We build robot cells that load small turned parts and package components into machine tools and packing lines. We need a small pneumatic parallel two-jaw gripper as our standard hand for these cells.

1. Both jaws move in line, equally and oppositely, 4.3 mm each.
2. Grip is 140 N in total at 6 bar, from outside or inside the work, with fingers up to 20 mm long. Payload is 0.7 kg.
3. A stroke takes no more than 0.05 s. The gripped position repeats within 0.05 mm.
4. Supply is filtered, unlubricated air at 2 to 8 bar from our 5/2 valve. M5 ports are needed on two opposite sides, and fittings with 8 mm hexagons must clear an adapter plate that overhangs the base.
5. Without fingers and fittings, it fits in 66 mm (jaws open) x 45 mm x 33 mm high and weighs no more than 200 g.
6. It takes our stock fingers. Each has two M3 screws 7 mm apart in the line of travel, and keys 4.5 mm wide and 1 mm high that cross at the inner screw. The inner screws are 31.5 mm apart when closed. The finger feet then stop 6 mm from the centre, and the keys 9 mm.
7. It fits our adapter plates: four M4 screws on a 24 mm square and two 3 mm dowels 31 mm apart.
8. Sensor brackets need four M3 holes on 15 x 34 mm on the finger side. Tube clips need four on 34 x 9.3 mm on each port side.
9. It works in dry indoor cells, protected to IP40. Any lubricant must be food grade, NSF H1.
10. Grease can be topped up with the gripper on the robot. Our workshop can change the seals.
11. We need 1,500 a year at no more than €150 each.

## Design

**What the grip asks of the air**

Each jaw must deliver 70 N at 6 bar. At 8 bar that rises to 93 N, acting 20 mm above the finger face. The hardest case is one jaw meeting fixed work alone at 8 bar, because it then takes the whole piston force.

X is the jaws' travel, Y runs across it, and Z points to the fingers from the top face of the body.

1. **One piston and a double wedge.** Two crosswise pistons with racks and a pinion waste less force, but they need two bores, two sets of seals and cut teeth. Bell-cranks need arms of 4.3 / (2 sin 20°) = 6.3 mm for a swing of 20° each way, plus two pivots and line contacts. A wedge on the piston rod moves both jaws with one piece and flat contacts, and it keeps them centred. The price limit decides for the wedge.

2. **Ramps at 45°.** Jaw and piston then travel alike. A ramp that moved the jaw half as far as the piston would about double the force, but the bore would be 4.3 mm deeper. The height would go from 29.5 to 33.8 mm, over the 33 mm limit.

3. **A 25 mm bore with an 8 mm rod.** Closing is the weaker direction, since the rod takes area: 441 mm² x 0.6 MPa = 265 N. I allow 20 N for the seals. With friction µ on ramps and guides, the grip is 245 x [(1 − µ)/(1 + µ) − µ].
   - At µ = 0.10 this gives about 175 N, and at 0.15 it gives 144 N.
   - A 22 mm bore gives about 128 N even at 0.10.
   - A 28 mm bore would need a body wider than 40 mm, because 6 mm of wall is less than the 6.4 mm depth of the ports.

**Driving the jaws both ways**

4. **T-shaped ramps.** The wedge's back pushes the jaws open. Ribs 2.5 mm thick pull them closed through the lips of a T-slot in each jaw.
   - With the jaws open, only 2.4 mm of rib length stays behind the lips, on 3.4 mm of total width, so 8.2 mm² carries the load.
   - At 6 bar the pressure there is 19 MPa. With one jaw blocked at 8 bar and µ = 0.10, the lips take (353 − 20) / 0.778 = 428 N, or 52 MPa.
   - The driver is therefore hardened 420 stainless steel, and the jaws are case-hardened 16MnCr5. Both have ground ramps.

**Guiding a low jaw under a tall finger**

5. **Two rails, not one slotted plate.** A plate would need its inner grooves ground to match each pair of jaws. Separate rails carry an outside tongue that a wheel reaches easily, and side play is set at assembly. One rail pattern and one jaw pattern each serve twice, which helps the price.
   - The tongue is 3.4 mm thick in a 3.45 mm groove, and the rail's nickel takes 0.01 mm of that play.
   - The dowel holes in the rails are 2.15 mm for 2 mm pins. Retaining compound fills them once the rail is set.

6. **Rails 49 mm long on a 40 mm body.** With the jaws closed and µ = 0.15, the finger's moment puts the guide reaction about 22 mm from the centre. Rails ending at 20 mm would let the jaw tip and rub on both faces of the tongue. These reach 24.5 mm. At µ = 0.10 the grip rises, the reaction moves to about 25 mm, and the jaw just begins to rub.

7. **Rail screws.** Opening at 8 bar lifts each rail with 196 N at its inner edge. The rail pries about the body's outer edge, so its two M3 screws share 196 x 13.4 / 2.6 = 1,010 N. With one jaw blocked, the lift acts about 25 mm from the centre, and the nearer screw takes 1,010 x 38.5 / 27 = 1,440 N. Tightened to 1 N·m, it holds roughly 1.7 kN, but a quarter of scatter leaves less than 1,440 N, so torque and screw grade must be settled before release.

**Getting two chambers into 20.5 mm**

8. **Nested piston and flange.** The flange's nose, which holds the rod seal, enters a dish in the piston. The piston stops on the bore floor and on this nose, exactly 4.3 mm apart.

9. **The flange has no screws.** Its two ears sit in a square pocket, under the rails. They have 0.1 mm of float, so the rails still seat on the body. Air then presses the ears up against the rails.

10. **Ports placed for the fittings.** The working ports lie 4 and 15.6 mm below the top face. Fittings with 10 mm hexagons (11.55 mm over corners) pass each other at 11.6 mm. One with an 8 mm hexagon needs 4.6 mm to the base and has 4.9. Slanted 1.2 mm drillings lead from the port floors to the chambers. The spare pair opposite is plugged.

11. **Aluminium body.** The block holds about 22 cm³ of metal: 59 g in aluminium 6061-T6, but about 170 g in steel, which would break the 200 g limit. Air at 8 bar stresses the 2 mm bore floor to 0.75 x 0.8 x 12.5² / 2² = 23 MPa.

**Keeping grease in and dirt out**

12. **A cover across the middle.** The jaws' tails run under it and still reach its edge when open. About 0.5 cm³ of NSF H1 grease with PTFE lies round the driver. Two M2 screws free the cover for topping up with the jaws open.

**How each piece is made**

- Cylinder block: milled from square bar and hard anodised. The feed drillings need a jig.
- Guide rails, 42CrMo4: milled, with the tongue induction hardened and ground, then nickel plated.
- Jaws: milled, case hardened and ground. The T-slot is open at both ends so that cutter and wheel run straight through. Running faces stay unplated, so nickel never runs on nickel.
- Driver: rod turned, wedge milled, then hardened and ground. A relief groove lets the wheel run out.
- Piston and sealing flange, aluminium 6061-T6: turned, with the flange's ears milled.
- Cover, PA6: moulded in a plain two-part tool.
- Bought: sintered bronze rod bush 8 x 11 x 4, split PTFE guide ring, four nitrile O-rings, screws, dowels, plugs and the two non-return valves, which the model does not show.

There are no cables. Two air tubes reach the working ports, each through a pilot-operated non-return valve with a hand vent. The two valves come in the box with the gripper.

**Assembly**

1. Grease all running faces. Fit the rod seal, bush and rim seal to the flange, and the seals and guide ring to the piston.
2. Slide flange and piston onto the driver's rod. Tighten the M4 screw to 1.5 N·m with threadlocker.
3. Push this cartridge into the bore.
4. Slide one jaw down its ramp and draw it open, then slide in the other.
5. Slide in the rails from both sides and set them on 0.02 mm foil. Drive in the dowels with removable compound, tighten the screws and draw out the foil.
6. Fill the grease store, then fit the cover and plugs.
7. Test for leaks at 8 bar and for full travel at 2 bar.

To change seals, shut off the supply and let the trapped air out at both hand vents, because it presses the flange against the rails. Then remove the cover and rail screws, and lift off rails, jaws and cartridge together. The dowels are drawn before rebuilding.

**Check against the brief**

- Travel 4.3 mm a jaw, equal and opposite: met.
- Grip 140 N: to be tested. Closing is worst, at 144 N with µ = 0.15.
- Payload 0.7 kg: to be tested with the grip. With finger friction of 0.1, 2 x 70 x 0.1 = 14 N holds 6.9 N of weight.
- Stroke in 0.05 s: to be tested. The larger chamber sweeps 2.1 cm³, which means about 37 m/s in the 1.2 mm drilling.
- Repeat within 0.05 mm: to be tested.
- Air at 2 to 8 bar: to be tested. At 2 bar the piston pulls 88 N against about 20 N of seal friction. The air needs no oil.
- Ports on two sides, with 8 mm hexagons clear of the plate: met. Sealing at the upper ports is to be tested, as the flat face round them is only 7.2 mm across, and 6.4 mm on the spare side.
- Size: met, 59.6 mm open x 40 x 29.5 mm against 66 x 45 x 33 mm.
- Mass: met, about 160 g against 200 g: body 59 g, rails and jaws 76 g, the rest about 27 g.
- Fingers: met, with M3 holes 15.75 and 22.75 mm from the centre, key grooves 4.5 mm wide and 1.1 mm deep, and the cover ending at 4.4 mm.
- Adapter plate, brackets and clips: met, on 24 x 24 and 31 mm, 15 x 34 mm and 34 x 9.3 mm.
- IP40: to be tested. The widest gap, beside the jaws' feet, is about 0.6 mm against a 1 mm probe.
- H1 grease and topping up: met, by the grease named and the cover's two screws. The sintered bush is ordered with H1 oil too.
- Seal change: not shown for the rod seal, which the pressed bush shuts in. Fitting one through the flange's 8.2 mm hole must be tried, or the bush made removable.
- €150 at 1,500 a year: not costed, and the two non-return valves add to the price. The single-piston layout, the shared rail and jaw patterns, the straight-through slots and the bought bearings serve it.

Weak spots, all open but the last, which the brief's dry cells allow:

- Above a friction of about 0.16 the closing grip falls below 140 N, so greasing matters, and its interval must be set from grip tests with aged grease.
- With plain tubes the grip is lost when the air fails, and the robot can drop the work. Each tube therefore has its non-return valve close to the gripper, opened by pressure in the other tube. Leaks past the seals still empty the chamber in time, so before release the holding time, the 0.05 s stroke, full travel at 2 bar and the price must be checked with both valves fitted.
- Work fixed off centre loads the rod sideways. Opening at 8 bar, near the end of travel and without friction, the blocked jaw pushes the driver sideways and down with 373 N each. The bush takes 373 x (16.4 − 6.1) / 6.2 = about 620 N, or 22 MPa, and the guide ring about 250 N, or 4 MPa. Closing, the 1.4 mm walls beside the jaw's T-slot bend at about 490 MPa. All three are to be tested, and the bush lengthened or the walls thickened if its maker's limit or their fatigue strength is too low. The work should be free to centre itself; whether your cells allow that is still to be asked.
- There are no wipers, so wet or dusty cells are excluded.

design.py (build123d, millimetres) builds the pieces and their assembly, and ends with product, the parts list, where each made piece names the folder of its shop programs. Its other words: bodies: what moves as one, the first standing still; joins: how the copies of a body hold; joints: a tree, each at 0 in the pose drawn; flexible: thin and springy; stops: copies that meet at the end of a range; loops: pins that close a linkage; order: each copy with the way it comes from, and how far; show: about six seconds of the product at work; stands: false if it is held, hung or bolted down; mounted: what a wall, door or bench holds; along: threaded on before the wire is fixed; carries: the load of its use; yearly: how many are made in a year; spec: the ratings, loads, sizes and flows of such a product; aside: pushed off its place meanwhile; drives: what moves each axis; tools: tool points with their payload.

FILE: design.py
"""Flat two-jaw parallel pneumatic gripper: 4.3 mm a jaw, 140 N at 6 bar, 160 g.

The gripper's own frame: X along the jaws' travel, Y across the rails, Z along the piston towards
the fingers, Z = 0 on the block's top face. It is drawn closed, with the piston on the bore's floor.
"""
from math import cos, hypot, pi, radians, sin, tan

from build123d import *


# Ratings
STROKE = 4.3  # of each jaw and of the piston
GRIP_FORCE, PAYLOAD_KG, GRAMS = 140, 0.7, 160
RATED_BAR, MOST_BAR = 6, 8
SPEED, FINGER_L = 200, 20  # mm a second, and the longest finger; both are estimates
GREASE = "food-grade grease NSF H1 with PTFE, NLGI 2"

# Threads and drills
M2, M3, M4, M5 = 2, 3, 4, 5
PITCH = {M2: 0.4, M3: 0.5, M4: 0.7, M5: 0.8}
TAP_DRILL = {M2: 1.6, M3: 2.5, M4: 3.3, M5: 4.2}
DRILL_POINT = 118
MOUTH = 0.1  # countersink at tapped mouths
LEAD_IN = 0.3
REAM_STOCK = 0.2
M3_CLEARANCE, M4_CLEARANCE = 3.4, 4.5

# Cylinder block
BLOCK_W, BLOCK_H, BLOCK_EDGE = 40, 20.5, 0.4
BORE_D, BORE_DEPTH = 25, 18.5
SEAL_LEAD_ANGLE = 30  # way in for the seals
RECESS_L, RECESS_W, RECESS_DEPTH, RECESS_R = 32, 12, 3, 2.5  # room for keels and driver, and for a store of grease
EAR_W, EAR_DEPTH, EAR_R = 22, 2, 2.5  # square pocket whose corners seat and key the flange
RAIL_SCREW_X, RAIL_SCREW_Y = 13.5, 17
RAIL_THREAD, RAIL_DRILL = 6.5, 8  # depths
DOWEL_X, DOWEL_Y, DOWEL_D, DOWEL_L = 17, 13, 2, 8
DOWEL_SEAT, DOWEL_DRILL = 3.2, 3.8  # depths of the H7 seats for the m6 pins
SIDE_HOLE_X, SIDE_HOLE_Z = 17, (-4.8, -14.1)
SIDE_THREAD, SIDE_DRILL = 4.5, 5.3  # depths
SPARE_PORT_Z = (-3.6, -15.2)  # plugged M5 ports of the -Y side: closing, opening
# M5 ports of the +Y side, as ISO 16030: fittings with 10 mm hexagons pass each other, and those with 8 mm also
# clear an adapter plate that overhangs the base
WORK_PORT_Z = (-4, -15.6)
PORT_THREAD, PORT_DRILL = 5.2, 6.4  # depths of tap and flat floor, for 4 of full thread
FEED_D, FEED_Z = 1.2, (-6.1, -17.6)  # slanted drillings from the ports, and where they meet the bore
SPARE_FEED_SLOPE, WORK_FEED_SLOPE = 27, 22
BASE_SCREW_XY, BASE_THREAD, BASE_DRILL = 12, 7, 9  # four M4 mounting holes
BASE_DOWEL_X, BASE_DOWEL_D, BASE_DOWEL_SEAT, BASE_DOWEL_DRILL = 15.5, 3, 4, 5  # for ISO 2338 3 mm pins

# Guide rail
RAIL_L, RAIL_H, RAIL_TAPER, RAIL_EDGE = 49, 5.2, 20, 0.3
TONGUE_Y, TONGUE_Z = 5.4, 1.8
REBATE_Y, REBATE_R = 7.5, 0.5
SCREW_POCKET_W, SCREW_SEAT_Z = 6.1, 2.5
DOWEL_HOLE_D = 2.15  # lets each rail be set 0.06 either way, and takes up errors in the dowels' pitch
SENSOR_HOLE_X, SENSOR_HOLE_Y = 7.5, 17
COVER_SCREW_Y = 11

# Jaw, closed
JAW_W, JAW_TOP, JAW_END, JAW_EDGE = 13.8, 7.5, 25.5, 0.25
KEY_W, KEY_FLOOR, KEY_START = 4.5, 6.4, 6.1  # crossed grooves that locate the finger
FINGER_HOLE_X, FINGER_HOLE_PITCH = 15.75, 7
FINGER_THREAD, FINGER_DRILL = 4, 4.8  # depths
GUIDE_PLAY, FOOT_Z = 0.05, 0.2  # the rails' nickel takes 0.01 of the play
TAIL_X = 0.1  # inner end, under the cover
KEEL_W, KEEL_Z, KEEL_END, ROOT_R = 11, -2.8, 8.5, 0.5
SLOT_W, NECK_W, LIP_T, RAMP_PLAY = 8, 4.2, 2.4, 0.06  # T-slot for the driver's ramp

# Wedge. Places along a ramp count downhill from where its back crosses Z = 0
RAMP_ANGLE, RAMP_X = 45, 7.1  # at 45 degrees jaw and piston travel alike
LIP_START, RAMP_END = -7.2, 1.3  # square ends of the lips and ribs
RUN_OUT = 1  # of the cut that ends the keel, behind the T-slot's floor

# Driver, in one piece with its rod
DRIVER_TOP, DRIVER_W, BLADE_T = 2.8, 7.6, 3.4
RIB_T, RIB_GROOVE_W, RIB_ROOT_R = 2.5, 3.1, 0.3
RIB_GAP = 5  # between the ribs' upper ends, where it leaves a lead-in on each
ROD_BORE, ROD_PLAY = 8, 0.04
RELIEF_D, RELIEF_W = 7.5, 0.8  # run-out for the grinding wheels
ROD_THREAD, ROD_DRILL = 7.6, 8.7  # M4 depths

# Piston
PISTON_H, PISTON_PLAY, PISTON_LAND = 7.9, 0.3, 0.8  # only its seal and guide ring touch the bore
PISTON_FOOT_D, PISTON_FOOT_H = 14, 1  # end stop that lets the air under it
DISH_D, HUB_H, PILOT_DEPTH = 15.5, 4.8, 1.1  # room for the flange's nose, and the seat that centres the rod
PISTON_SEAL, PISTON_GROOVE_D, PISTON_GROOVE_W = (22, 1.5), 22.5, 2
GUIDE_GROOVE_D, GUIDE_W, GUIDE_RING_PLAY, GUIDE_RING_GAP = 21.9, 2.5, 0.06, 1  # ISO 10766 groove
HUB_SEAL, HUB_SEAT_D, HUB_SEAT_DEPTH = (4, 1), 6.2, 0.8  # under the rod's end; shuts the way past the screw

# Sealing flange and its bush
FLANGE_PLAY, FLANGE_RIM_Z, FLANGE_NOSE_D = 0.1, -5.8, 14
EAR_PLAY, EAR_FLOAT = 0.2, 0.1  # beside and under the ears, so that they never lift the rails
FLANGE_SEAL, FLANGE_GROOVE_D, FLANGE_GROOVE_W, FLANGE_SEAL_Z = (23, 1), 23.4, 1.3, -4.4
BUSH_D, BUSH_L, PRESS = 11, 4, 0.02
ROD_SEAL, ROD_GROOVE_D, ROD_GROOVE_W, ROD_HOLE_D = (8, 1.2), 10, 1.6, 8.2  # the bush closes the groove
SMALL_EDGE = 0.2

# Cover
COVER_L, COVER_W, COVER_H, COVER_R, COVER_EDGE, DRAFT = 29.5, 8.8, 3.8, 1.5, 1, 1
COVER_HOLE_D, COVER_SINK_D, COVER_SCREW_SUNK = 2.3, 4, 0.1
TUNNEL_PLAY, TUNNEL_R = 0.25, 0.4  # round the jaws' tails
COVER_BOSS_D, COVER_CORNER_R, COVER_ROOT_R = 4, 0.5, 0.35

# Bought screws and plugs
SCREW_L = 8
CAP_D, CAP_H, CAP_EDGE, CAP_KEY, CAP_KEY_DEPTH = 5.5, 3, 0.5, 2.5, 1.65  # ISO 4762 M3
FLAT_D, FLAT_H, FLAT_KEY, FLAT_KEY_DEPTH, FLAT_L = 8.96, 2.48, 2.5, 1.5, 10  # ISO 10642 M4
FLAT_SUNK = 0.1
SUNK_D, SUNK_H, SUNK_SLOT_W, SUNK_SLOT_DEPTH = 3.8, 1.2, 0.5, 0.5  # ISO 2009 M2
PLUG_L, PLUG_POINT_D, PLUG_CHAMFER, PLUG_SLOT_W, PLUG_SLOT_DEPTH = 4, 3.5, 0.5, 0.8, 1.4  # DIN 551 M5
PLUG_SUNK = 0.5  # only the plug's point then reaches into the tapered end of the port's thread
COVER_SLOT_TURNS, PLUG_SLOT_TURNS = (75, -45), (15, -20)

# Worked out
HALF = BLOCK_W / 2
TAPER_Y = HALF - (RAIL_L / 2 - HALF) / tan(radians(RAIL_TAPER))
WEB_W = 2 * TONGUE_Y - GUIDE_PLAY
FOOT_TOP, HEAD_Z = TONGUE_Z - GUIDE_PLAY / 2, RAIL_H + GUIDE_PLAY / 2
RAMP_WAY = Vector(cos(radians(RAMP_ANGLE)), 0, -sin(radians(RAMP_ANGLE)))
RAMP = Plane((RAMP_X, 0, 0), x_dir=RAMP_WAY, z_dir=(RAMP_WAY.Z, 0, -RAMP_WAY.X))  # back of the +X ramp; its z points into the driver
RAMP_SIDE = Plane(RAMP.origin, x_dir=RAMP.x_dir, z_dir=-RAMP.y_dir)  # sketches along the ramp and under its back
RAMP_SECTION = Plane(RAMP.origin, x_dir=RAMP.y_dir, z_dir=RAMP.x_dir)  # sketches across the ramp and under its back
RAMP_MIDDLE = RAMP.from_local_coords((RAMP_END - STROKE / 2, 0, RIB_T / 2))
PISTON_D, ROD_D, FLANGE_D = BORE_D - PISTON_PLAY, ROD_BORE - ROD_PLAY, BORE_D - FLANGE_PLAY
BORE_MOUTH_D, SEAL_LEAD = BORE_D + 2 * LEAD_IN, LEAD_IN / tan(radians(SEAL_LEAD_ANGLE))
GUIDE_Z = PISTON_FOOT_H + PISTON_LAND
PISTON_SEAL_Z = PISTON_H - PISTON_LAND - PISTON_GROOVE_W / 2
PILOT_Z = HUB_H - PILOT_DEPTH
ROD_Z = PILOT_Z - BORE_DEPTH
FLANGE_H = BORE_DEPTH - HUB_H - STROKE
BUSH_Z = -RECESS_DEPTH - BUSH_L
EAR_H = EAR_DEPTH - EAR_FLOAT
EAR_BLANK_D = 2 * (hypot(EAR_W / 2 - EAR_R, EAR_W / 2 - EAR_R) + EAR_R)
TUNNEL_H = JAW_TOP - RAIL_H + TUNNEL_PLAY
COVER_WALL = COVER_H - TUNNEL_H
COVER_SCREW_Z = RAIL_H + COVER_H - COVER_SCREW_SUNK
COVER_SEAT_Z = COVER_H - COVER_SCREW_SUNK - SUNK_H + (COVER_HOLE_D - M2) / 2  # lower rim of the countersink
PORTS = {1: (WORK_PORT_Z, WORK_FEED_SLOPE), -1: (SPARE_PORT_Z, SPARE_FEED_SLOPE)}  # by side
PULL_AREA = pi / 4 * (BORE_D**2 - ROD_D**2)

ON_BASE = (Align.CENTER, Align.CENTER, Align.MIN)
UNDER_TOP = (Align.CENTER, Align.CENTER, Align.MAX)


def corners(x, y):
    """Four places, symmetric about both centre lines."""
    return [(x, y), (-x, y), (-x, -y), (x, -y)]


def point_length(d):
    """Length of a twist drill's point."""
    return d / 2 / tan(radians(DRILL_POINT / 2))


def feed_line(side, z, slope):
    """Where a feed drilling meets the bore, and the way it is drilled."""
    return Vector(0, side * BORE_D / 2, z), Vector(0, -side * cos(radians(slope)), -sin(radians(slope)))


def turned(outline):
    """A round body from its half section (radius, z)."""
    with BuildPart() as body:
        with BuildSketch(Plane.XZ):
            Polygon(*outline, align=None)
        revolve(axis=Axis.Z)
    return body.part


def blind_hole(d, depth, drill_d, drill_depth, mouth, flat=False):
    """A tapped or reamed hole down from z = 0, with its countersink, pilot hole and drill point or flat floor."""
    return turned([(0, 0), (0, -drill_depth - (0 if flat else point_length(drill_d))), (drill_d / 2, -drill_depth),
                   (drill_d / 2, -depth), (d / 2, -depth), (d / 2, -mouth), (d / 2 + mouth, 0)])


def tapped_hole(size, depth, drill_depth, flat=False):
    return blind_hole(size, depth, TAP_DRILL[size], drill_depth, MOUTH, flat)


def make_cylinder_block():
    rail_hole = tapped_hole(M3, RAIL_THREAD, RAIL_DRILL)
    side_hole = tapped_hole(M3, SIDE_THREAD, SIDE_DRILL)
    base_hole = tapped_hole(M4, BASE_THREAD, BASE_DRILL)
    port = tapped_hole(M5, PORT_THREAD, PORT_DRILL, flat=True)
    dowel_hole = blind_hole(DOWEL_D, DOWEL_SEAT, DOWEL_D - REAM_STOCK, DOWEL_DRILL, LEAD_IN)
    base_dowel_hole = blind_hole(BASE_DOWEL_D, BASE_DOWEL_SEAT, BASE_DOWEL_D - REAM_STOCK, BASE_DOWEL_DRILL, LEAD_IN)
    bore = turned([(0, 0), (0, -BORE_DEPTH), (BORE_D / 2, -BORE_DEPTH), (BORE_D / 2, -RECESS_DEPTH - SEAL_LEAD),
                   (BORE_MOUTH_D / 2, -RECESS_DEPTH), (BORE_MOUTH_D / 2, 0)])
    with BuildPart() as block:
        with BuildSketch() as plan:
            Rectangle(BLOCK_W, BLOCK_W)
            chamfer(plan.vertices(), BLOCK_EDGE)
        extrude(amount=-BLOCK_H)
        chamfer(block.faces().filter_by(Plane.XY).edges(), BLOCK_EDGE)
        # Cylinder, recess for the mechanism and pocket for the flange's ears
        add(bore, mode=Mode.SUBTRACT)
        with BuildSketch():
            RectangleRounded(RECESS_L, RECESS_W, RECESS_R)
        extrude(amount=-RECESS_DEPTH, mode=Mode.SUBTRACT)
        with BuildSketch():
            RectangleRounded(EAR_W, EAR_W, EAR_R)
        extrude(amount=-EAR_DEPTH, mode=Mode.SUBTRACT)
        chamfer(block.faces().sort_by(Axis.Z)[-1].inner_wires()[0].edges(), LEAD_IN)
        # Rail screws and dowels
        with Locations(*corners(RAIL_SCREW_X, RAIL_SCREW_Y)):
            add(rail_hole, mode=Mode.SUBTRACT)
        with Locations(*corners(DOWEL_X, DOWEL_Y)):
            add(dowel_hole, mode=Mode.SUBTRACT)
        # Ports and mounting holes
        for side, (heights, slope) in PORTS.items():
            face = Plane((0, side * HALF, 0), x_dir=(-side, 0, 0), z_dir=(0, side, 0))
            with Locations(face):
                with Locations(*[(x, z) for x in (-SIDE_HOLE_X, SIDE_HOLE_X) for z in SIDE_HOLE_Z]):
                    add(side_hole, mode=Mode.SUBTRACT)
                with Locations(*[(0, z) for z in heights]):
                    add(port, mode=Mode.SUBTRACT)
            for z in FEED_Z:
                outlet, way = feed_line(side, z, slope)
                with BuildSketch(Plane(outlet + way * FEED_D / 2, z_dir=-way)):
                    Circle(FEED_D / 2)
                extrude(amount=HALF - BORE_D / 2, mode=Mode.SUBTRACT)
        # Mounting face
        with Locations(Plane((0, 0, -BLOCK_H), x_dir=(1, 0, 0), z_dir=(0, 0, -1))):
            with Locations(*corners(BASE_SCREW_XY, BASE_SCREW_XY)):
                add(base_hole, mode=Mode.SUBTRACT)
            with Locations((BASE_DOWEL_X, 0), (-BASE_DOWEL_X, 0)):
                add(base_dowel_hole, mode=Mode.SUBTRACT)
    return block.part


def make_guide_rail():
    """The rail of the +Y side, about the gripper's centre line."""
    with BuildPart() as rail:
        with BuildSketch():
            Polygon((RAIL_L / 2, TONGUE_Y), (RAIL_L / 2, TAPER_Y), (HALF, HALF),
                    (-HALF, HALF), (-RAIL_L / 2, TAPER_Y), (-RAIL_L / 2, TONGUE_Y), align=None)
        extrude(amount=RAIL_H)
        chamfer(rail.edges().group_by(Axis.Z)[-1], RAIL_EDGE)
        # Rebate for the jaws' feet, which leaves the tongue
        with BuildSketch(Plane.YZ):
            RectangleRounded(2 * REBATE_Y, 2 * TONGUE_Z, REBATE_R)
        extrude(amount=RAIL_L / 2, both=True, mode=Mode.SUBTRACT)
        chamfer(rail.edges().filter_by(Axis.X).group_by(Axis.Y)[0].sort_by(Axis.Z)[0], RAIL_EDGE)
        # Open pockets for the screw heads
        with BuildSketch(Plane.XY.offset(SCREW_SEAT_Z)):
            with Locations((RAIL_SCREW_X, HALF), (-RAIL_SCREW_X, HALF)):
                SlotCenterToCenter(2 * (HALF - RAIL_SCREW_Y), SCREW_POCKET_W, rotation=90)
        extrude(amount=RAIL_H, mode=Mode.SUBTRACT)
        with Locations(Plane.XY.offset(RAIL_H)):
            with Locations(*corners(RAIL_SCREW_X, RAIL_SCREW_Y)[:2]):
                Hole(M3_CLEARANCE / 2)
            with Locations(*corners(DOWEL_X, DOWEL_Y)[:2]):
                CounterSinkHole(DOWEL_HOLE_D / 2, DOWEL_HOLE_D / 2 + MOUTH, counter_sink_angle=90)
            with Locations(*corners(SENSOR_HOLE_X, SENSOR_HOLE_Y)[:2]):  # for sensor brackets
                Hole(M3 / 2)
            with Locations((0, COVER_SCREW_Y)):
                Hole(M2 / 2)
    return rail.part


def make_jaw():
    """The jaw of the +X side, closed, about the gripper's centre."""
    finger_hole = tapped_hole(M3, FINGER_THREAD, FINGER_DRILL)
    with BuildPart() as jaw:
        with Locations((TAIL_X, 0, FOOT_Z)):
            Box(JAW_END - TAIL_X, JAW_W, JAW_TOP - FOOT_Z, align=(Align.MIN, Align.CENTER, Align.MIN))
        chamfer(jaw.edges().filter_by(Axis.Z).group_by(Axis.X)[-1], JAW_EDGE)
        # Crossed key grooves leave the pads
        with BuildSketch(Plane.XY.offset(KEY_FLOOR)):
            with Locations((FINGER_HOLE_X, 0)):
                Rectangle(KEY_W, JAW_W)
            with Locations((JAW_END, 0)):
                SlotOverall(2 * (JAW_END - KEY_START), KEY_W)
        extrude(amount=JAW_TOP - KEY_FLOOR, mode=Mode.SUBTRACT)
        chamfer(jaw.edges().group_by(Axis.Z)[-1].sort_by(Axis.X)[1:], JAW_EDGE)
        with Locations((FINGER_HOLE_X, 0, KEY_FLOOR), (FINGER_HOLE_X + FINGER_HOLE_PITCH, 0, KEY_FLOOR)):
            add(finger_hole, mode=Mode.SUBTRACT)
        # Grooves for the rails' tongues
        with BuildSketch(Plane.YZ):
            with Locations((JAW_W / 2, FOOT_TOP), (-JAW_W / 2, FOOT_TOP)):
                Rectangle(JAW_W - WEB_W, HEAD_Z - FOOT_TOP, align=(Align.CENTER, Align.MIN))
        extrude(amount=JAW_END, mode=Mode.SUBTRACT)
        # Keel with a radius at its root
        with Locations((TAIL_X, 0, FOOT_Z)):
            Box(KEEL_END - TAIL_X, KEEL_W, FOOT_Z - KEEL_Z, align=(Align.MIN, Align.CENTER, Align.MAX))
        foot = jaw.faces().filter_by(Plane.XY).sort_by(Axis.Z)[1]
        fillet([e for e in foot.edges() if abs(e.center().Y) < KEEL_W / 2 + ROOT_R and e.center().X < JAW_END / 2], ROOT_R)
        # Slanted face over the lips, and the two cuts that end them square
        with BuildSketch(RAMP_SIDE):
            with Locations((0, RIB_T + LIP_T)):
                Rectangle(JAW_END, JAW_TOP, align=(Align.CENTER, Align.MIN))
            with Locations((LIP_START, RIB_T - ROOT_R)):
                RectangleRounded(JAW_TOP, JAW_TOP, ROOT_R, align=(Align.MAX, Align.MIN))
            with Locations((RAMP_END, -RUN_OUT)):
                Rectangle(JAW_TOP, JAW_TOP, align=Align.MIN)
        extrude(amount=JAW_W / 2, both=True, mode=Mode.SUBTRACT)
        # T-slot, open at both ends and inside the web, so that head and feet run the whole length
        with BuildSketch(RAMP_SECTION):
            with Locations((0, -RAMP_PLAY / 2)):
                Rectangle(SLOT_W, RIB_T + RAMP_PLAY, align=(Align.CENTER, Align.MIN))
            Rectangle(NECK_W, JAW_TOP, align=(Align.CENTER, Align.MIN))
        extrude(amount=JAW_END, both=True, mode=Mode.SUBTRACT)
    return jaw.part


def driver_outline(stock=0):
    """Corners (x, z) of the +X half of the driver's head, from its top down; stock lies on the ramp's back."""
    tip = RAMP.from_local_coords((RAMP_END, 0, -stock))
    slope = tan(radians(RAMP_ANGLE))
    return [(tip.X - (DRIVER_TOP - tip.Z) / slope, DRIVER_TOP), (tip.X, tip.Z), (tip.X - (tip.Z - KEEL_Z) * slope, KEEL_Z)]


def make_driver():
    # Wedge with a T-ribbed ramp for each jaw, closed, about the gripper's centre
    screw_hole = tapped_hole(M4, ROD_THREAD, ROD_DRILL)
    rod = turned([(0, KEEL_Z), (0, ROD_Z), (ROD_D / 2 - LEAD_IN, ROD_Z), (ROD_D / 2, ROD_Z + SEAL_LEAD),
                  (ROD_D / 2, KEEL_Z - RELIEF_W), (RELIEF_D / 2, KEEL_Z - RELIEF_W), (RELIEF_D / 2, KEEL_Z)])
    half = driver_outline()
    with BuildPart() as driver:
        with BuildSketch(Plane.XZ):
            Polygon(*half[::-1], *[(-x, z) for x, z in half], align=None)
        extrude(amount=DRIVER_W / 2, both=True)
        add(rod)
        # Two crossed grooves in each side leave the blade and the four ribs
        for turn in (0, 180):
            with BuildSketch(Plane(Rot(Z=turn) * RAMP_SECTION.location)):
                with Locations(*[(side * (BLADE_T + DRIVER_W) / 2, RIB_T + RIB_GROOVE_W / 2) for side in (1, -1)]):
                    RectangleRounded(DRIVER_W, RIB_GROOVE_W, RIB_ROOT_R)
            extrude(amount=2 * RAMP_X, both=True, mode=Mode.SUBTRACT)
        # Lead-ins at the ribs' upper ends
        with BuildSketch(Plane.XY.offset(DRIVER_TOP)):
            with Locations(*[(0, side * (BLADE_T + DRIVER_W) / 2) for side in (1, -1)]):
                RectangleRounded(RIB_GAP, DRIVER_W, RIB_ROOT_R)
        extrude(amount=-RIB_T, mode=Mode.SUBTRACT)
        with Locations(Plane((0, 0, ROD_Z), z_dir=(0, 0, -1))):
            add(screw_hole, mode=Mode.SUBTRACT)
    return driver.part


def make_piston():
    # z = 0 is the foot that stops on the bore's floor
    with BuildPart() as piston:
        with Locations((0, 0, PISTON_FOOT_H)):
            Cylinder(PISTON_D / 2, PISTON_H - PISTON_FOOT_H, align=ON_BASE)
        chamfer(piston.edges().filter_by(GeomType.CIRCLE), LEAD_IN)
        Cylinder(PISTON_FOOT_D / 2, PISTON_FOOT_H, align=ON_BASE)
        # Grooves of the seal and the guide ring
        with BuildSketch(Plane.XZ):
            with Locations((PISTON_D / 2, PISTON_SEAL_Z)):
                Rectangle(PISTON_D - PISTON_GROOVE_D, PISTON_GROOVE_W)
            with Locations((PISTON_D / 2, GUIDE_Z + GUIDE_W / 2)):
                Rectangle(PISTON_D - GUIDE_GROOVE_D, GUIDE_W)
        revolve(axis=Axis.Z, mode=Mode.SUBTRACT)
        # Dish, pilot for the rod, seat of the hub's seal and countersink for the screw
        with Locations((0, 0, HUB_H)):
            Cylinder(DISH_D / 2, PISTON_H - HUB_H, align=ON_BASE, mode=Mode.SUBTRACT)
            Cylinder(ROD_BORE / 2, PILOT_DEPTH, align=UNDER_TOP, mode=Mode.SUBTRACT)
            Cylinder(HUB_SEAT_D / 2, PILOT_DEPTH + HUB_SEAT_DEPTH, align=UNDER_TOP, mode=Mode.SUBTRACT)
        with Locations(Plane(Vector(), z_dir=(0, 0, -1))):
            CounterSinkHole(M4_CLEARANCE / 2, FLAT_D / 2 + FLAT_SUNK, counter_sink_angle=90)
    return piston.part


def make_sealing_flange():
    # Closes the bore; its two ears reach up to z = 0, where the air holds them against the rails
    with BuildPart() as flange:
        with Locations((0, 0, FLANGE_RIM_Z)):
            Cylinder(FLANGE_D / 2, -FLANGE_RIM_Z, align=ON_BASE)
        chamfer(flange.edges().sort_by(Axis.Z)[0], LEAD_IN)
        Cylinder(FLANGE_NOSE_D / 2, FLANGE_H, align=UNDER_TOP)
        Cylinder(EAR_BLANK_D / 2, EAR_H, align=UNDER_TOP)
        # All above the recess floor goes but the ears
        with BuildSketch():
            Circle(EAR_BLANK_D)
            RectangleRounded(EAR_W - EAR_PLAY, EAR_W - EAR_PLAY, EAR_R, mode=Mode.SUBTRACT)
            Rectangle(EAR_BLANK_D, RECESS_W)
        extrude(amount=-RECESS_DEPTH, mode=Mode.SUBTRACT)
        # Seat of the bush, with the rod's seal under it, and the groove for the rim's seal
        with Locations((0, 0, -RECESS_DEPTH)):
            CounterSinkHole((BUSH_D - PRESS) / 2, (BUSH_D - PRESS) / 2 + LEAD_IN, depth=BUSH_L, counter_sink_angle=90)
            CounterBoreHole(ROD_HOLE_D / 2, ROD_GROOVE_D / 2, BUSH_L + ROD_GROOVE_W)
        with BuildSketch(Plane.XZ):
            with Locations((FLANGE_D / 2, FLANGE_SEAL_Z)):
                Rectangle(FLANGE_D - FLANGE_GROOVE_D, FLANGE_GROOVE_W)
        revolve(axis=Axis.Z, mode=Mode.SUBTRACT)
    return flange.part


def cover_outside():
    with BuildPart() as bar:
        with BuildSketch():
            RectangleRounded(COVER_W, COVER_L, COVER_R)
        extrude(amount=COVER_H, taper=DRAFT)
        chamfer(bar.edges().group_by(Axis.Z)[-1], COVER_EDGE)
    return bar.part


def make_cover():
    """z = 0 is the face that lies on the rails."""
    rim_z = COVER_SEAT_Z + (COVER_SINK_D - COVER_HOLE_D) / 2
    screw_hole = turned([(0, 0), (COVER_HOLE_D / 2, 0), (COVER_HOLE_D / 2, COVER_SEAT_Z), (COVER_SINK_D / 2, rim_z),
                         (COVER_SINK_D / 2 + (COVER_H - rim_z) * tan(radians(DRAFT)), COVER_H), (0, COVER_H)])
    outside = cover_outside()
    with BuildPart() as cover:
        add(outside)
        # Hollow underside, with a boss for each screw against the end wall
        with BuildSketch() as hollow:
            Rectangle(COVER_W - 2 * COVER_WALL, COVER_L - 2 * COVER_WALL)
            with Locations((0, COVER_L / 2), (0, -COVER_L / 2)):
                SlotCenterToCenter(COVER_L - 2 * COVER_SCREW_Y, COVER_BOSS_D, rotation=90, mode=Mode.SUBTRACT)
            fillet(hollow.vertices().filter_by(lambda v: abs(v.Y) > COVER_SCREW_Y + COVER_CORNER_R), COVER_CORNER_R)
        extrude(amount=TUNNEL_H, taper=DRAFT, mode=Mode.SUBTRACT)
        fillet(cover.faces().filter_by(Plane.XY).sort_by(Axis.Z)[1].edges(), COVER_ROOT_R)
        # Tunnel for the jaws' tails
        with BuildSketch(Plane.YZ) as tunnel:
            Trapezoid(JAW_W + 2 * TUNNEL_PLAY, TUNNEL_H, 90 - DRAFT, align=(Align.CENTER, Align.MIN))
            fillet(tunnel.vertices().group_by(Axis.Y)[-1], TUNNEL_R)
        extrude(amount=COVER_W, both=True, mode=Mode.SUBTRACT)
        with Locations((0, COVER_SCREW_Y), (0, -COVER_SCREW_Y)):
            add(screw_hole, mode=Mode.SUBTRACT)
    return cover.part


def make_rail_screw():
    with BuildPart() as screw:
        Cylinder(CAP_D / 2, CAP_H, align=ON_BASE)
        fillet(screw.edges().sort_by(Axis.Z)[-1], CAP_EDGE)
        Cylinder(M3 / 2, SCREW_L, align=UNDER_TOP)
        chamfer(screw.edges().sort_by(Axis.Z)[0], LEAD_IN)
        with BuildSketch(Plane.XY.offset(CAP_H)):
            RegularPolygon(CAP_KEY / 2, 6, major_radius=False)
        extrude(amount=-CAP_KEY_DEPTH, mode=Mode.SUBTRACT)
    return screw.part


def make_driver_screw():
    with BuildPart() as screw:
        with Locations((0, 0, -FLAT_H)):
            Cone(M4 / 2, FLAT_D / 2, FLAT_H, align=ON_BASE)
        Cylinder(M4 / 2, FLAT_L, align=UNDER_TOP)
        chamfer(screw.edges().sort_by(Axis.Z)[0], LEAD_IN)
        with BuildSketch():
            RegularPolygon(FLAT_KEY / 2, 6, major_radius=False)
        extrude(amount=-FLAT_KEY_DEPTH, mode=Mode.SUBTRACT)
    return screw.part


def make_cover_screw():
    with BuildPart() as screw:
        with BuildSketch(Plane.XZ):
            Polygon((0, 0), (0, -SUNK_H), (M2 / 2, -SUNK_H), (SUNK_D / 2, (SUNK_D - M2) / 2 - SUNK_H), (SUNK_D / 2, 0), align=None)
        revolve(axis=Axis.Z)
        Cylinder(M2 / 2, SCREW_L, align=UNDER_TOP)
        chamfer(screw.edges().sort_by(Axis.Z)[0], SMALL_EDGE)
        Box(SUNK_D, SUNK_SLOT_W, SUNK_SLOT_DEPTH, align=UNDER_TOP, mode=Mode.SUBTRACT)
    return screw.part


def make_port_plug():
    with BuildPart() as plug:
        Cylinder(M5 / 2, PLUG_L, align=UNDER_TOP)
        chamfer(plug.edges().sort_by(Axis.Z)[-1], PLUG_CHAMFER)
        chamfer(plug.edges().sort_by(Axis.Z)[0], (M5 - PLUG_POINT_D) / 2)
        Box(M5, PLUG_SLOT_W, PLUG_SLOT_DEPTH, align=UNDER_TOP, mode=Mode.SUBTRACT)
    return plug.part


def make_dowel():
    with BuildPart() as pin:
        Cylinder(DOWEL_D / 2, DOWEL_L, align=ON_BASE)
        chamfer(pin.edges().filter_by(GeomType.CIRCLE), SMALL_EDGE)
    return pin.part


def make_rod_bush():
    with BuildPart() as bush:
        Cylinder(BUSH_D / 2, BUSH_L, align=ON_BASE)
        Hole(ROD_BORE / 2)
        chamfer(bush.edges().filter_by(GeomType.CIRCLE), SMALL_EDGE)
    return bush.part


def make_guide_ring():
    with BuildPart() as ring:
        with BuildSketch():
            Circle((BORE_D - GUIDE_RING_PLAY) / 2)
            Circle(GUIDE_GROOVE_D / 2, mode=Mode.SUBTRACT)
            Rectangle(GUIDE_RING_GAP, BORE_D, align=(Align.CENTER, Align.MIN), mode=Mode.SUBTRACT)
        extrude(amount=GUIDE_W)
    return ring.part


def make_o_ring(bore, cord):
    with BuildPart() as ring:
        Torus((bore + cord) / 2, cord / 2)
    return ring.part


STANCE = Plane((0, 0, JAW_END), x_dir=(0, 0, 1), z_dir=(0, -1, 0))


def place(x=0, y=0, z=0, turn=0):
    return STANCE.location * Pos(x, y, z) * Rot(Z=turn)


def spot(x=0, y=0, z=0):
    return list(STANCE.from_local_coords((x, y, z)))


def way(x=0, y=0, z=0):
    return list(STANCE.x_dir * x + STANCE.y_dir * y + STANCE.z_dir * z)


if __name__ == "__main__":
    rail, jaw = make_guide_rail(), make_jaw()
    rail_screw, cover_screw, plug = make_rail_screw(), make_cover_screw(), make_port_plug()
    dowel = make_dowel()
    assembly = Compound(children=[
        place() * make_cylinder_block(),  # Cylinder block-1
        place() * rail,  # Guide rail-1
        place(turn=180) * rail,  # Guide rail-2
        place() * jaw,  # Jaw-1
        place(turn=180) * jaw,  # Jaw-2
        place(z=RAIL_H) * make_cover(),  # Cover-1
        place() * make_sealing_flange(),  # Sealing flange-1
        place(z=-BORE_DEPTH) * make_piston(),  # Piston-1
        place() * make_driver(),  # Driver-1
        place(z=FLAT_SUNK - BORE_DEPTH) * Rot(X=180) * make_driver_screw(),  # Driver screw-1
        place(z=BUSH_Z) * make_rod_bush(),  # Rod bush-1
        place(z=GUIDE_Z - BORE_DEPTH) * make_guide_ring(),  # Guide ring-1
        place(z=PISTON_SEAL_Z - BORE_DEPTH) * make_o_ring(*PISTON_SEAL),  # Piston seal-1
        place(z=BUSH_Z - ROD_GROOVE_W / 2) * make_o_ring(*ROD_SEAL),  # Rod seal-1
        place(z=FLANGE_SEAL_Z) * make_o_ring(*FLANGE_SEAL),  # Flange seal-1
        place(z=ROD_Z - HUB_SEAT_DEPTH / 2) * make_o_ring(*HUB_SEAL),  # Hub seal-1
        *[place(x, y, -DOWEL_SEAT) * dowel for x, y in corners(DOWEL_X, DOWEL_Y)],  # Dowel
        *[place(x, y, SCREW_SEAT_Z) * rail_screw for x, y in corners(RAIL_SCREW_X, RAIL_SCREW_Y)],  # Rail screw
        *[place(0, y, COVER_SCREW_Z, turn) * cover_screw for y, turn in zip((COVER_SCREW_Y, -COVER_SCREW_Y), COVER_SLOT_TURNS)],  # Cover screw
        *[place(0, PLUG_SUNK - HALF, z) * Rot(90, 0, turn) * plug for z, turn in zip(SPARE_PORT_Z, PLUG_SLOT_TURNS)],  # Port plug
    ])


def copies(name, count):
    return [f"{name}-{n + 1}" for n in range(count)]


def jaw_path(side):
    """From a jaw's place outward: up its ramp, clear of the driver, and off to its own side."""
    return [way(-side * JAW_END / 2 * RAMP_WAY.X, 0, -JAW_END / 2 * RAMP_WAY.Z), way(z=2 * BLOCK_H), way(x=side * JAW_END)]


def thread(male, d, start, end):
    return {"male": male, "d": d, "pitch": PITCH[d], "from": [0, 0, start], "to": [0, 0, end]}


# Supply: filtered air at 2 to 8 bar from an outside 5/2 valve, into the two M5 ports of the +Y side. The port nearer
# the rails closes the jaws and the other opens them. There is no electric part, brake or encoder, and so no cable.
# Each tube has a pilot-operated non-return valve with a hand vent close to the gripper; the two come in the box.
# Lubrication: GREASE on the ramps, T-slots, guide grooves, bore, rod and seals, and 0.5 cm3 of it round the driver as a
# store, which is topped up under the cover. The air needs no oil.
# At 6 bar the piston pulls 265 N and pushes 295 N, of which the seals take 20 N. With friction of 0.1 on the greased
# ramps and guides the two jaws close with 175 N and open with 195 N at the tips of 20 mm fingers; with 0.15, for old
# grease, 144 N and 162 N. Each jaw bears on 18 mm2 of flat ramp when closed and 8 mm2 when open: 19 MPa at most,
# or 52 MPa with one jaw blocked at 8 bar.
product = {
    "name": "Two-jaw parallel pneumatic gripper",
    "yearly": 1500,
    "pieces": {
        "Cylinder block": {"folder": "cylinder_block", "material": "aluminium 6061-T6", "finish": "#26282d anodised"},
        "Guide rail": {"folder": "guide_rail", "material": "alloy steel 42CrMo4", "finish": "nickel"},
        "Jaw": {"folder": "jaw", "material": "case-hardening steel 16MnCr5", "finish": "nickel"},
        "Cover": {"folder": "cover", "material": "PA6", "finish": "#c8322b plastic"},
        "Sealing flange": {"folder": "sealing_flange", "material": "aluminium 6061-T6", "finish": "#c9ccd0 anodised"},
        "Piston": {"folder": "piston", "material": "aluminium 6061-T6", "finish": "aluminium"},
        "Driver": {"folder": "driver", "material": "stainless steel 420", "finish": "stainless steel",
                   "threads": [thread(False, M4, ROD_Z, ROD_Z + ROD_THREAD)]},
        "Driver screw": {"bought": f"ISO10642 M4x{FLAT_L}"},
        # Bush and guide ring take the side load when one jaw meets the work first
        "Rod bush": {"bought": f"oil-filled sintered bronze bush {ROD_BORE} x {BUSH_D} x {BUSH_L}, with NSF H1 oil", "material": "sintered bronze", "finish": "bronze"},
        "Guide ring": {"bought": f"split PTFE piston guide ring {BORE_D} x {GUIDE_GROOVE_D} x {GUIDE_W}", "material": "PTFE",
                       "finish": "#5a4632 plastic", "flexible": True},
        "Piston seal": {"bought": "ORING {}x{}".format(*PISTON_SEAL), "material": "rubber NBR"},
        "Rod seal": {"bought": "ORING {}x{}".format(*ROD_SEAL), "material": "rubber NBR"},
        "Flange seal": {"bought": "ORING {}x{}".format(*FLANGE_SEAL), "material": "rubber NBR"},
        "Hub seal": {"bought": "ORING {}x{}".format(*HUB_SEAL), "material": "rubber NBR"},
        "Dowel": {"bought": f"ISO2338 {DOWEL_D}x{DOWEL_L}"},
        "Rail screw": {"bought": f"ISO4762 M3x{SCREW_L}", "finish": "stainless steel"},
        "Cover screw": {"bought": f"slotted countersunk screw ISO 2009 M2 x {SCREW_L}", "material": "stainless steel 304",
                        "finish": "stainless steel", "threads": [thread(True, M2, -SUNK_H, -SCREW_L)]},
        "Port plug": {"bought": f"slotted set screw DIN 551 M5 x {PLUG_L}, coated with thread sealant", "material": "stainless steel 304",
                      "finish": "stainless steel", "threads": [thread(True, M5, 0, -PLUG_L)]},
    },
    "bodies": {
        "frame": ["Cylinder block-1"],
        "piston": ["Driver-1", "Driver screw-1", "Piston-1", "Piston seal-1", "Guide ring-1", "Hub seal-1"],
        "upper jaw": ["Jaw-1"],
        "lower jaw": ["Jaw-2"],
    },
    # The driver screw (1.5 N m), the rail screws (1 N m) and the cover screws take threadlocker, and the plugs
    # are held and sealed by their sealant; here they are plain threads
    "joins": [["Rod bush-1", "Sealing flange-1", "press"],
              # The dowels are only m6 in H7, and are driven in with retaining compound
              *[[pin, "Cylinder block-1", "press"] for pin in copies("Dowel", 4)]],
    "joints": [
        {"name": "piston", "type": "slide", "on": "frame", "moves": "piston", "at": spot(z=ROD_Z), "axis": way(z=1), "range": [0, STROKE]},
        {"name": "upper jaw", "type": "slide", "on": "frame", "moves": "upper jaw",
         "at": spot(FINGER_HOLE_X, 0, (TONGUE_Z + RAIL_H) / 2), "axis": way(x=1), "range": [0, STROKE]},
        {"name": "lower jaw", "type": "slide", "on": "frame", "moves": "lower jaw",
         "at": spot(-FINGER_HOLE_X, 0, (TONGUE_Z + RAIL_H) / 2), "axis": way(x=-1), "range": [0, STROKE]},
    ],
    # Each ramp of the driver slides in its jaw's T-slot
    "loops": [{"between": [body, "piston"], "type": "slot", "at": spot(side * RAMP_MIDDLE.X, 0, RAMP_MIDDLE.Z), "axis": way(y=1),
               "along": way(-side * RAMP_WAY.X, 0, -RAMP_WAY.Z)}
              for body, side in (("upper jaw", 1), ("lower jaw", -1))],
    "stops": [{"joint": "piston", "at": 0, "between": ["Piston-1", "Cylinder block-1"]},
              {"joint": "piston", "at": STROKE, "between": ["Piston-1", "Sealing flange-1"]}],
    # Rated at 6 bar and peak at 8 bar, both closing; opening gives 11 % more
    "drives": [{"joint": "piston", "by": ["Cylinder block-1", "Piston-1"], "rated": round(PULL_AREA * RATED_BAR / 10),
                "peak": round(PULL_AREA * MOST_BAR / 10), "speed": SPEED}],
    # The work is held between the user's fingers, and both jaws share its weight
    "tools": [{"on": "Jaw-1", "at": spot(z=JAW_TOP + FINGER_L), "payload_kg": PAYLOAD_KG}],
    # The block lies on its base, and every running face is greased before its piece goes in
    "order": [
        {"put": ["Cylinder block-1"]},
        {"group": "flange", "steps": [
            {"put": ["Sealing flange-1"]},
            {"put": ["Rod seal-1"], "from": way(z=1), "travel": 10},
            {"put": ["Rod bush-1"], "from": way(z=1), "travel": 10},
            {"put": ["Flange seal-1"], "from": way(z=-1), "travel": 8}]},
        {"group": "piston", "steps": [
            {"put": ["Piston-1"]},
            {"put": ["Piston seal-1"], "from": way(z=1), "travel": 6},
            {"put": ["Guide ring-1"], "from": way(z=-1), "travel": 6},
            {"put": ["Hub seal-1"], "from": way(z=1), "travel": 8}]},
        # The driver is held by its head, rod up; its screw makes the three one unit
        {"group": "cartridge", "steps": [
            {"put": ["Driver-1"]},
            {"put": ["@flange"], "from": way(z=-1), "travel": 16},
            {"put": ["@piston"], "from": way(z=-1), "travel": 26},
            {"put": ["Driver screw-1"], "from": way(z=-1), "travel": 38}]},
        {"put": ["@cartridge"], "from": way(z=1), "travel": 55},  # held and clocked by the flange's ears
        # Each jaw slides down its ramp until it lies on the block. The first is drawn open to let the second pass,
        # which lifts the driver; seen from the driver, the rest then stands a stroke lower
        {"put": ["Jaw-1"], "path": jaw_path(1)},
        {"put": ["Jaw-2"], "path": jaw_path(-1),
         "aside": {"Jaw-1": way(STROKE, 0, -STROKE),
                   **{copy: way(z=-STROKE) for copy in ("Cylinder block-1", "Sealing flange-1", "Rod bush-1", "Rod seal-1", "Flange seal-1")}}},
        # Each rail slides in on the block's face, and its tongue lifts the jaws clear
        {"put": ["Guide rail-1"], "from": way(y=1), "travel": 20},
        {"put": ["Guide rail-2"], "from": way(y=-1), "travel": 20},
        # The rails are set to the jaws on 0.02 foil; the dowels' compound, of a grade that can be
        # taken apart, then fills their holes and keeps that setting, and the rails are screwed down
        {"put": copies("Dowel", 4), "from": way(z=1), "travel": 15},
        {"put": copies("Rail screw", 4), "from": way(z=1), "travel": 15},
        {"put": ["Cover-1"], "from": way(z=1), "travel": 65},
        {"put": copies("Cover screw", 2), "from": way(z=1), "travel": 75},
        {"put": copies("Port plug", 2), "from": way(y=-1), "travel": 8},
    ],
    "show": [{"move": {"piston": STROKE}, "seconds": 1.2}, {"move": {"piston": 0}, "seconds": 1.2},
             {"move": {"piston": STROKE}, "seconds": 0.6}, {"move": {"piston": 0}, "seconds": 0.6},
             {"move": {"piston": STROKE}, "seconds": 1.2}, {"move": {"piston": 0}, "seconds": 1.2}],
    "carries": [{"on": ["Jaw-1", "Jaw-2"], "newtons": round(9.81 * PAYLOAD_KG)}],
    "stands": False,
    "mounted": ["Cylinder block-1"],
    "spec": {
        "grams": GRAMS,
        "ip": 40,
        "lubricant": GREASE,
        "size": [BLOCK_W, BLOCK_H + RAIL_H + COVER_H, 2 * JAW_END],
        "mates": [["Cylinder block-1", "M5"], ["Jaw-1", "M3"], ["Jaw-2", "M3"]],
        "work": [{"drive": "piston", "by": "fluid", "out": out, "travel": STROKE, "newtons": GRIP_FORCE / 2,
                  "rated": round(PULL_AREA * RATED_BAR / 10)} for out in ("upper jaw", "lower jaw")],
        # The grip at 8 bar on the longest finger, from outside and from inside
        "loads": [{"in": "Cylinder block-1", "bar": MOST_BAR},
                  *[{"on": jaw, "newtons": round(GRIP_FORCE / 2 * MOST_BAR / RATED_BAR), "way": way(x=sense),
                     "at": spot(side * FINGER_HOLE_X, 0, JAW_TOP + FINGER_L)}
                    for jaw, side in (("Jaw-1", 1), ("Jaw-2", -1)) for sense in (1, -1)]],
        # Each passage ends in its chamber, and the air leaves by the way it came
        "flows": [{"of": "air", "bar": MOST_BAR, "in": spot(0, HALF - 1, WORK_PORT_Z[0]),
                   "out": spot(DISH_D / 2 + 2, 0, FLANGE_RIM_Z - STROKE / 2), "bore": 1},
                  {"of": "air", "bar": MOST_BAR, "in": spot(0, HALF - 1, WORK_PORT_Z[1]),
                   "out": spot(PISTON_FOOT_D / 2 + 2, 0, PISTON_FOOT_H / 2 - BORE_DEPTH), "bore": 1}],
    },
}
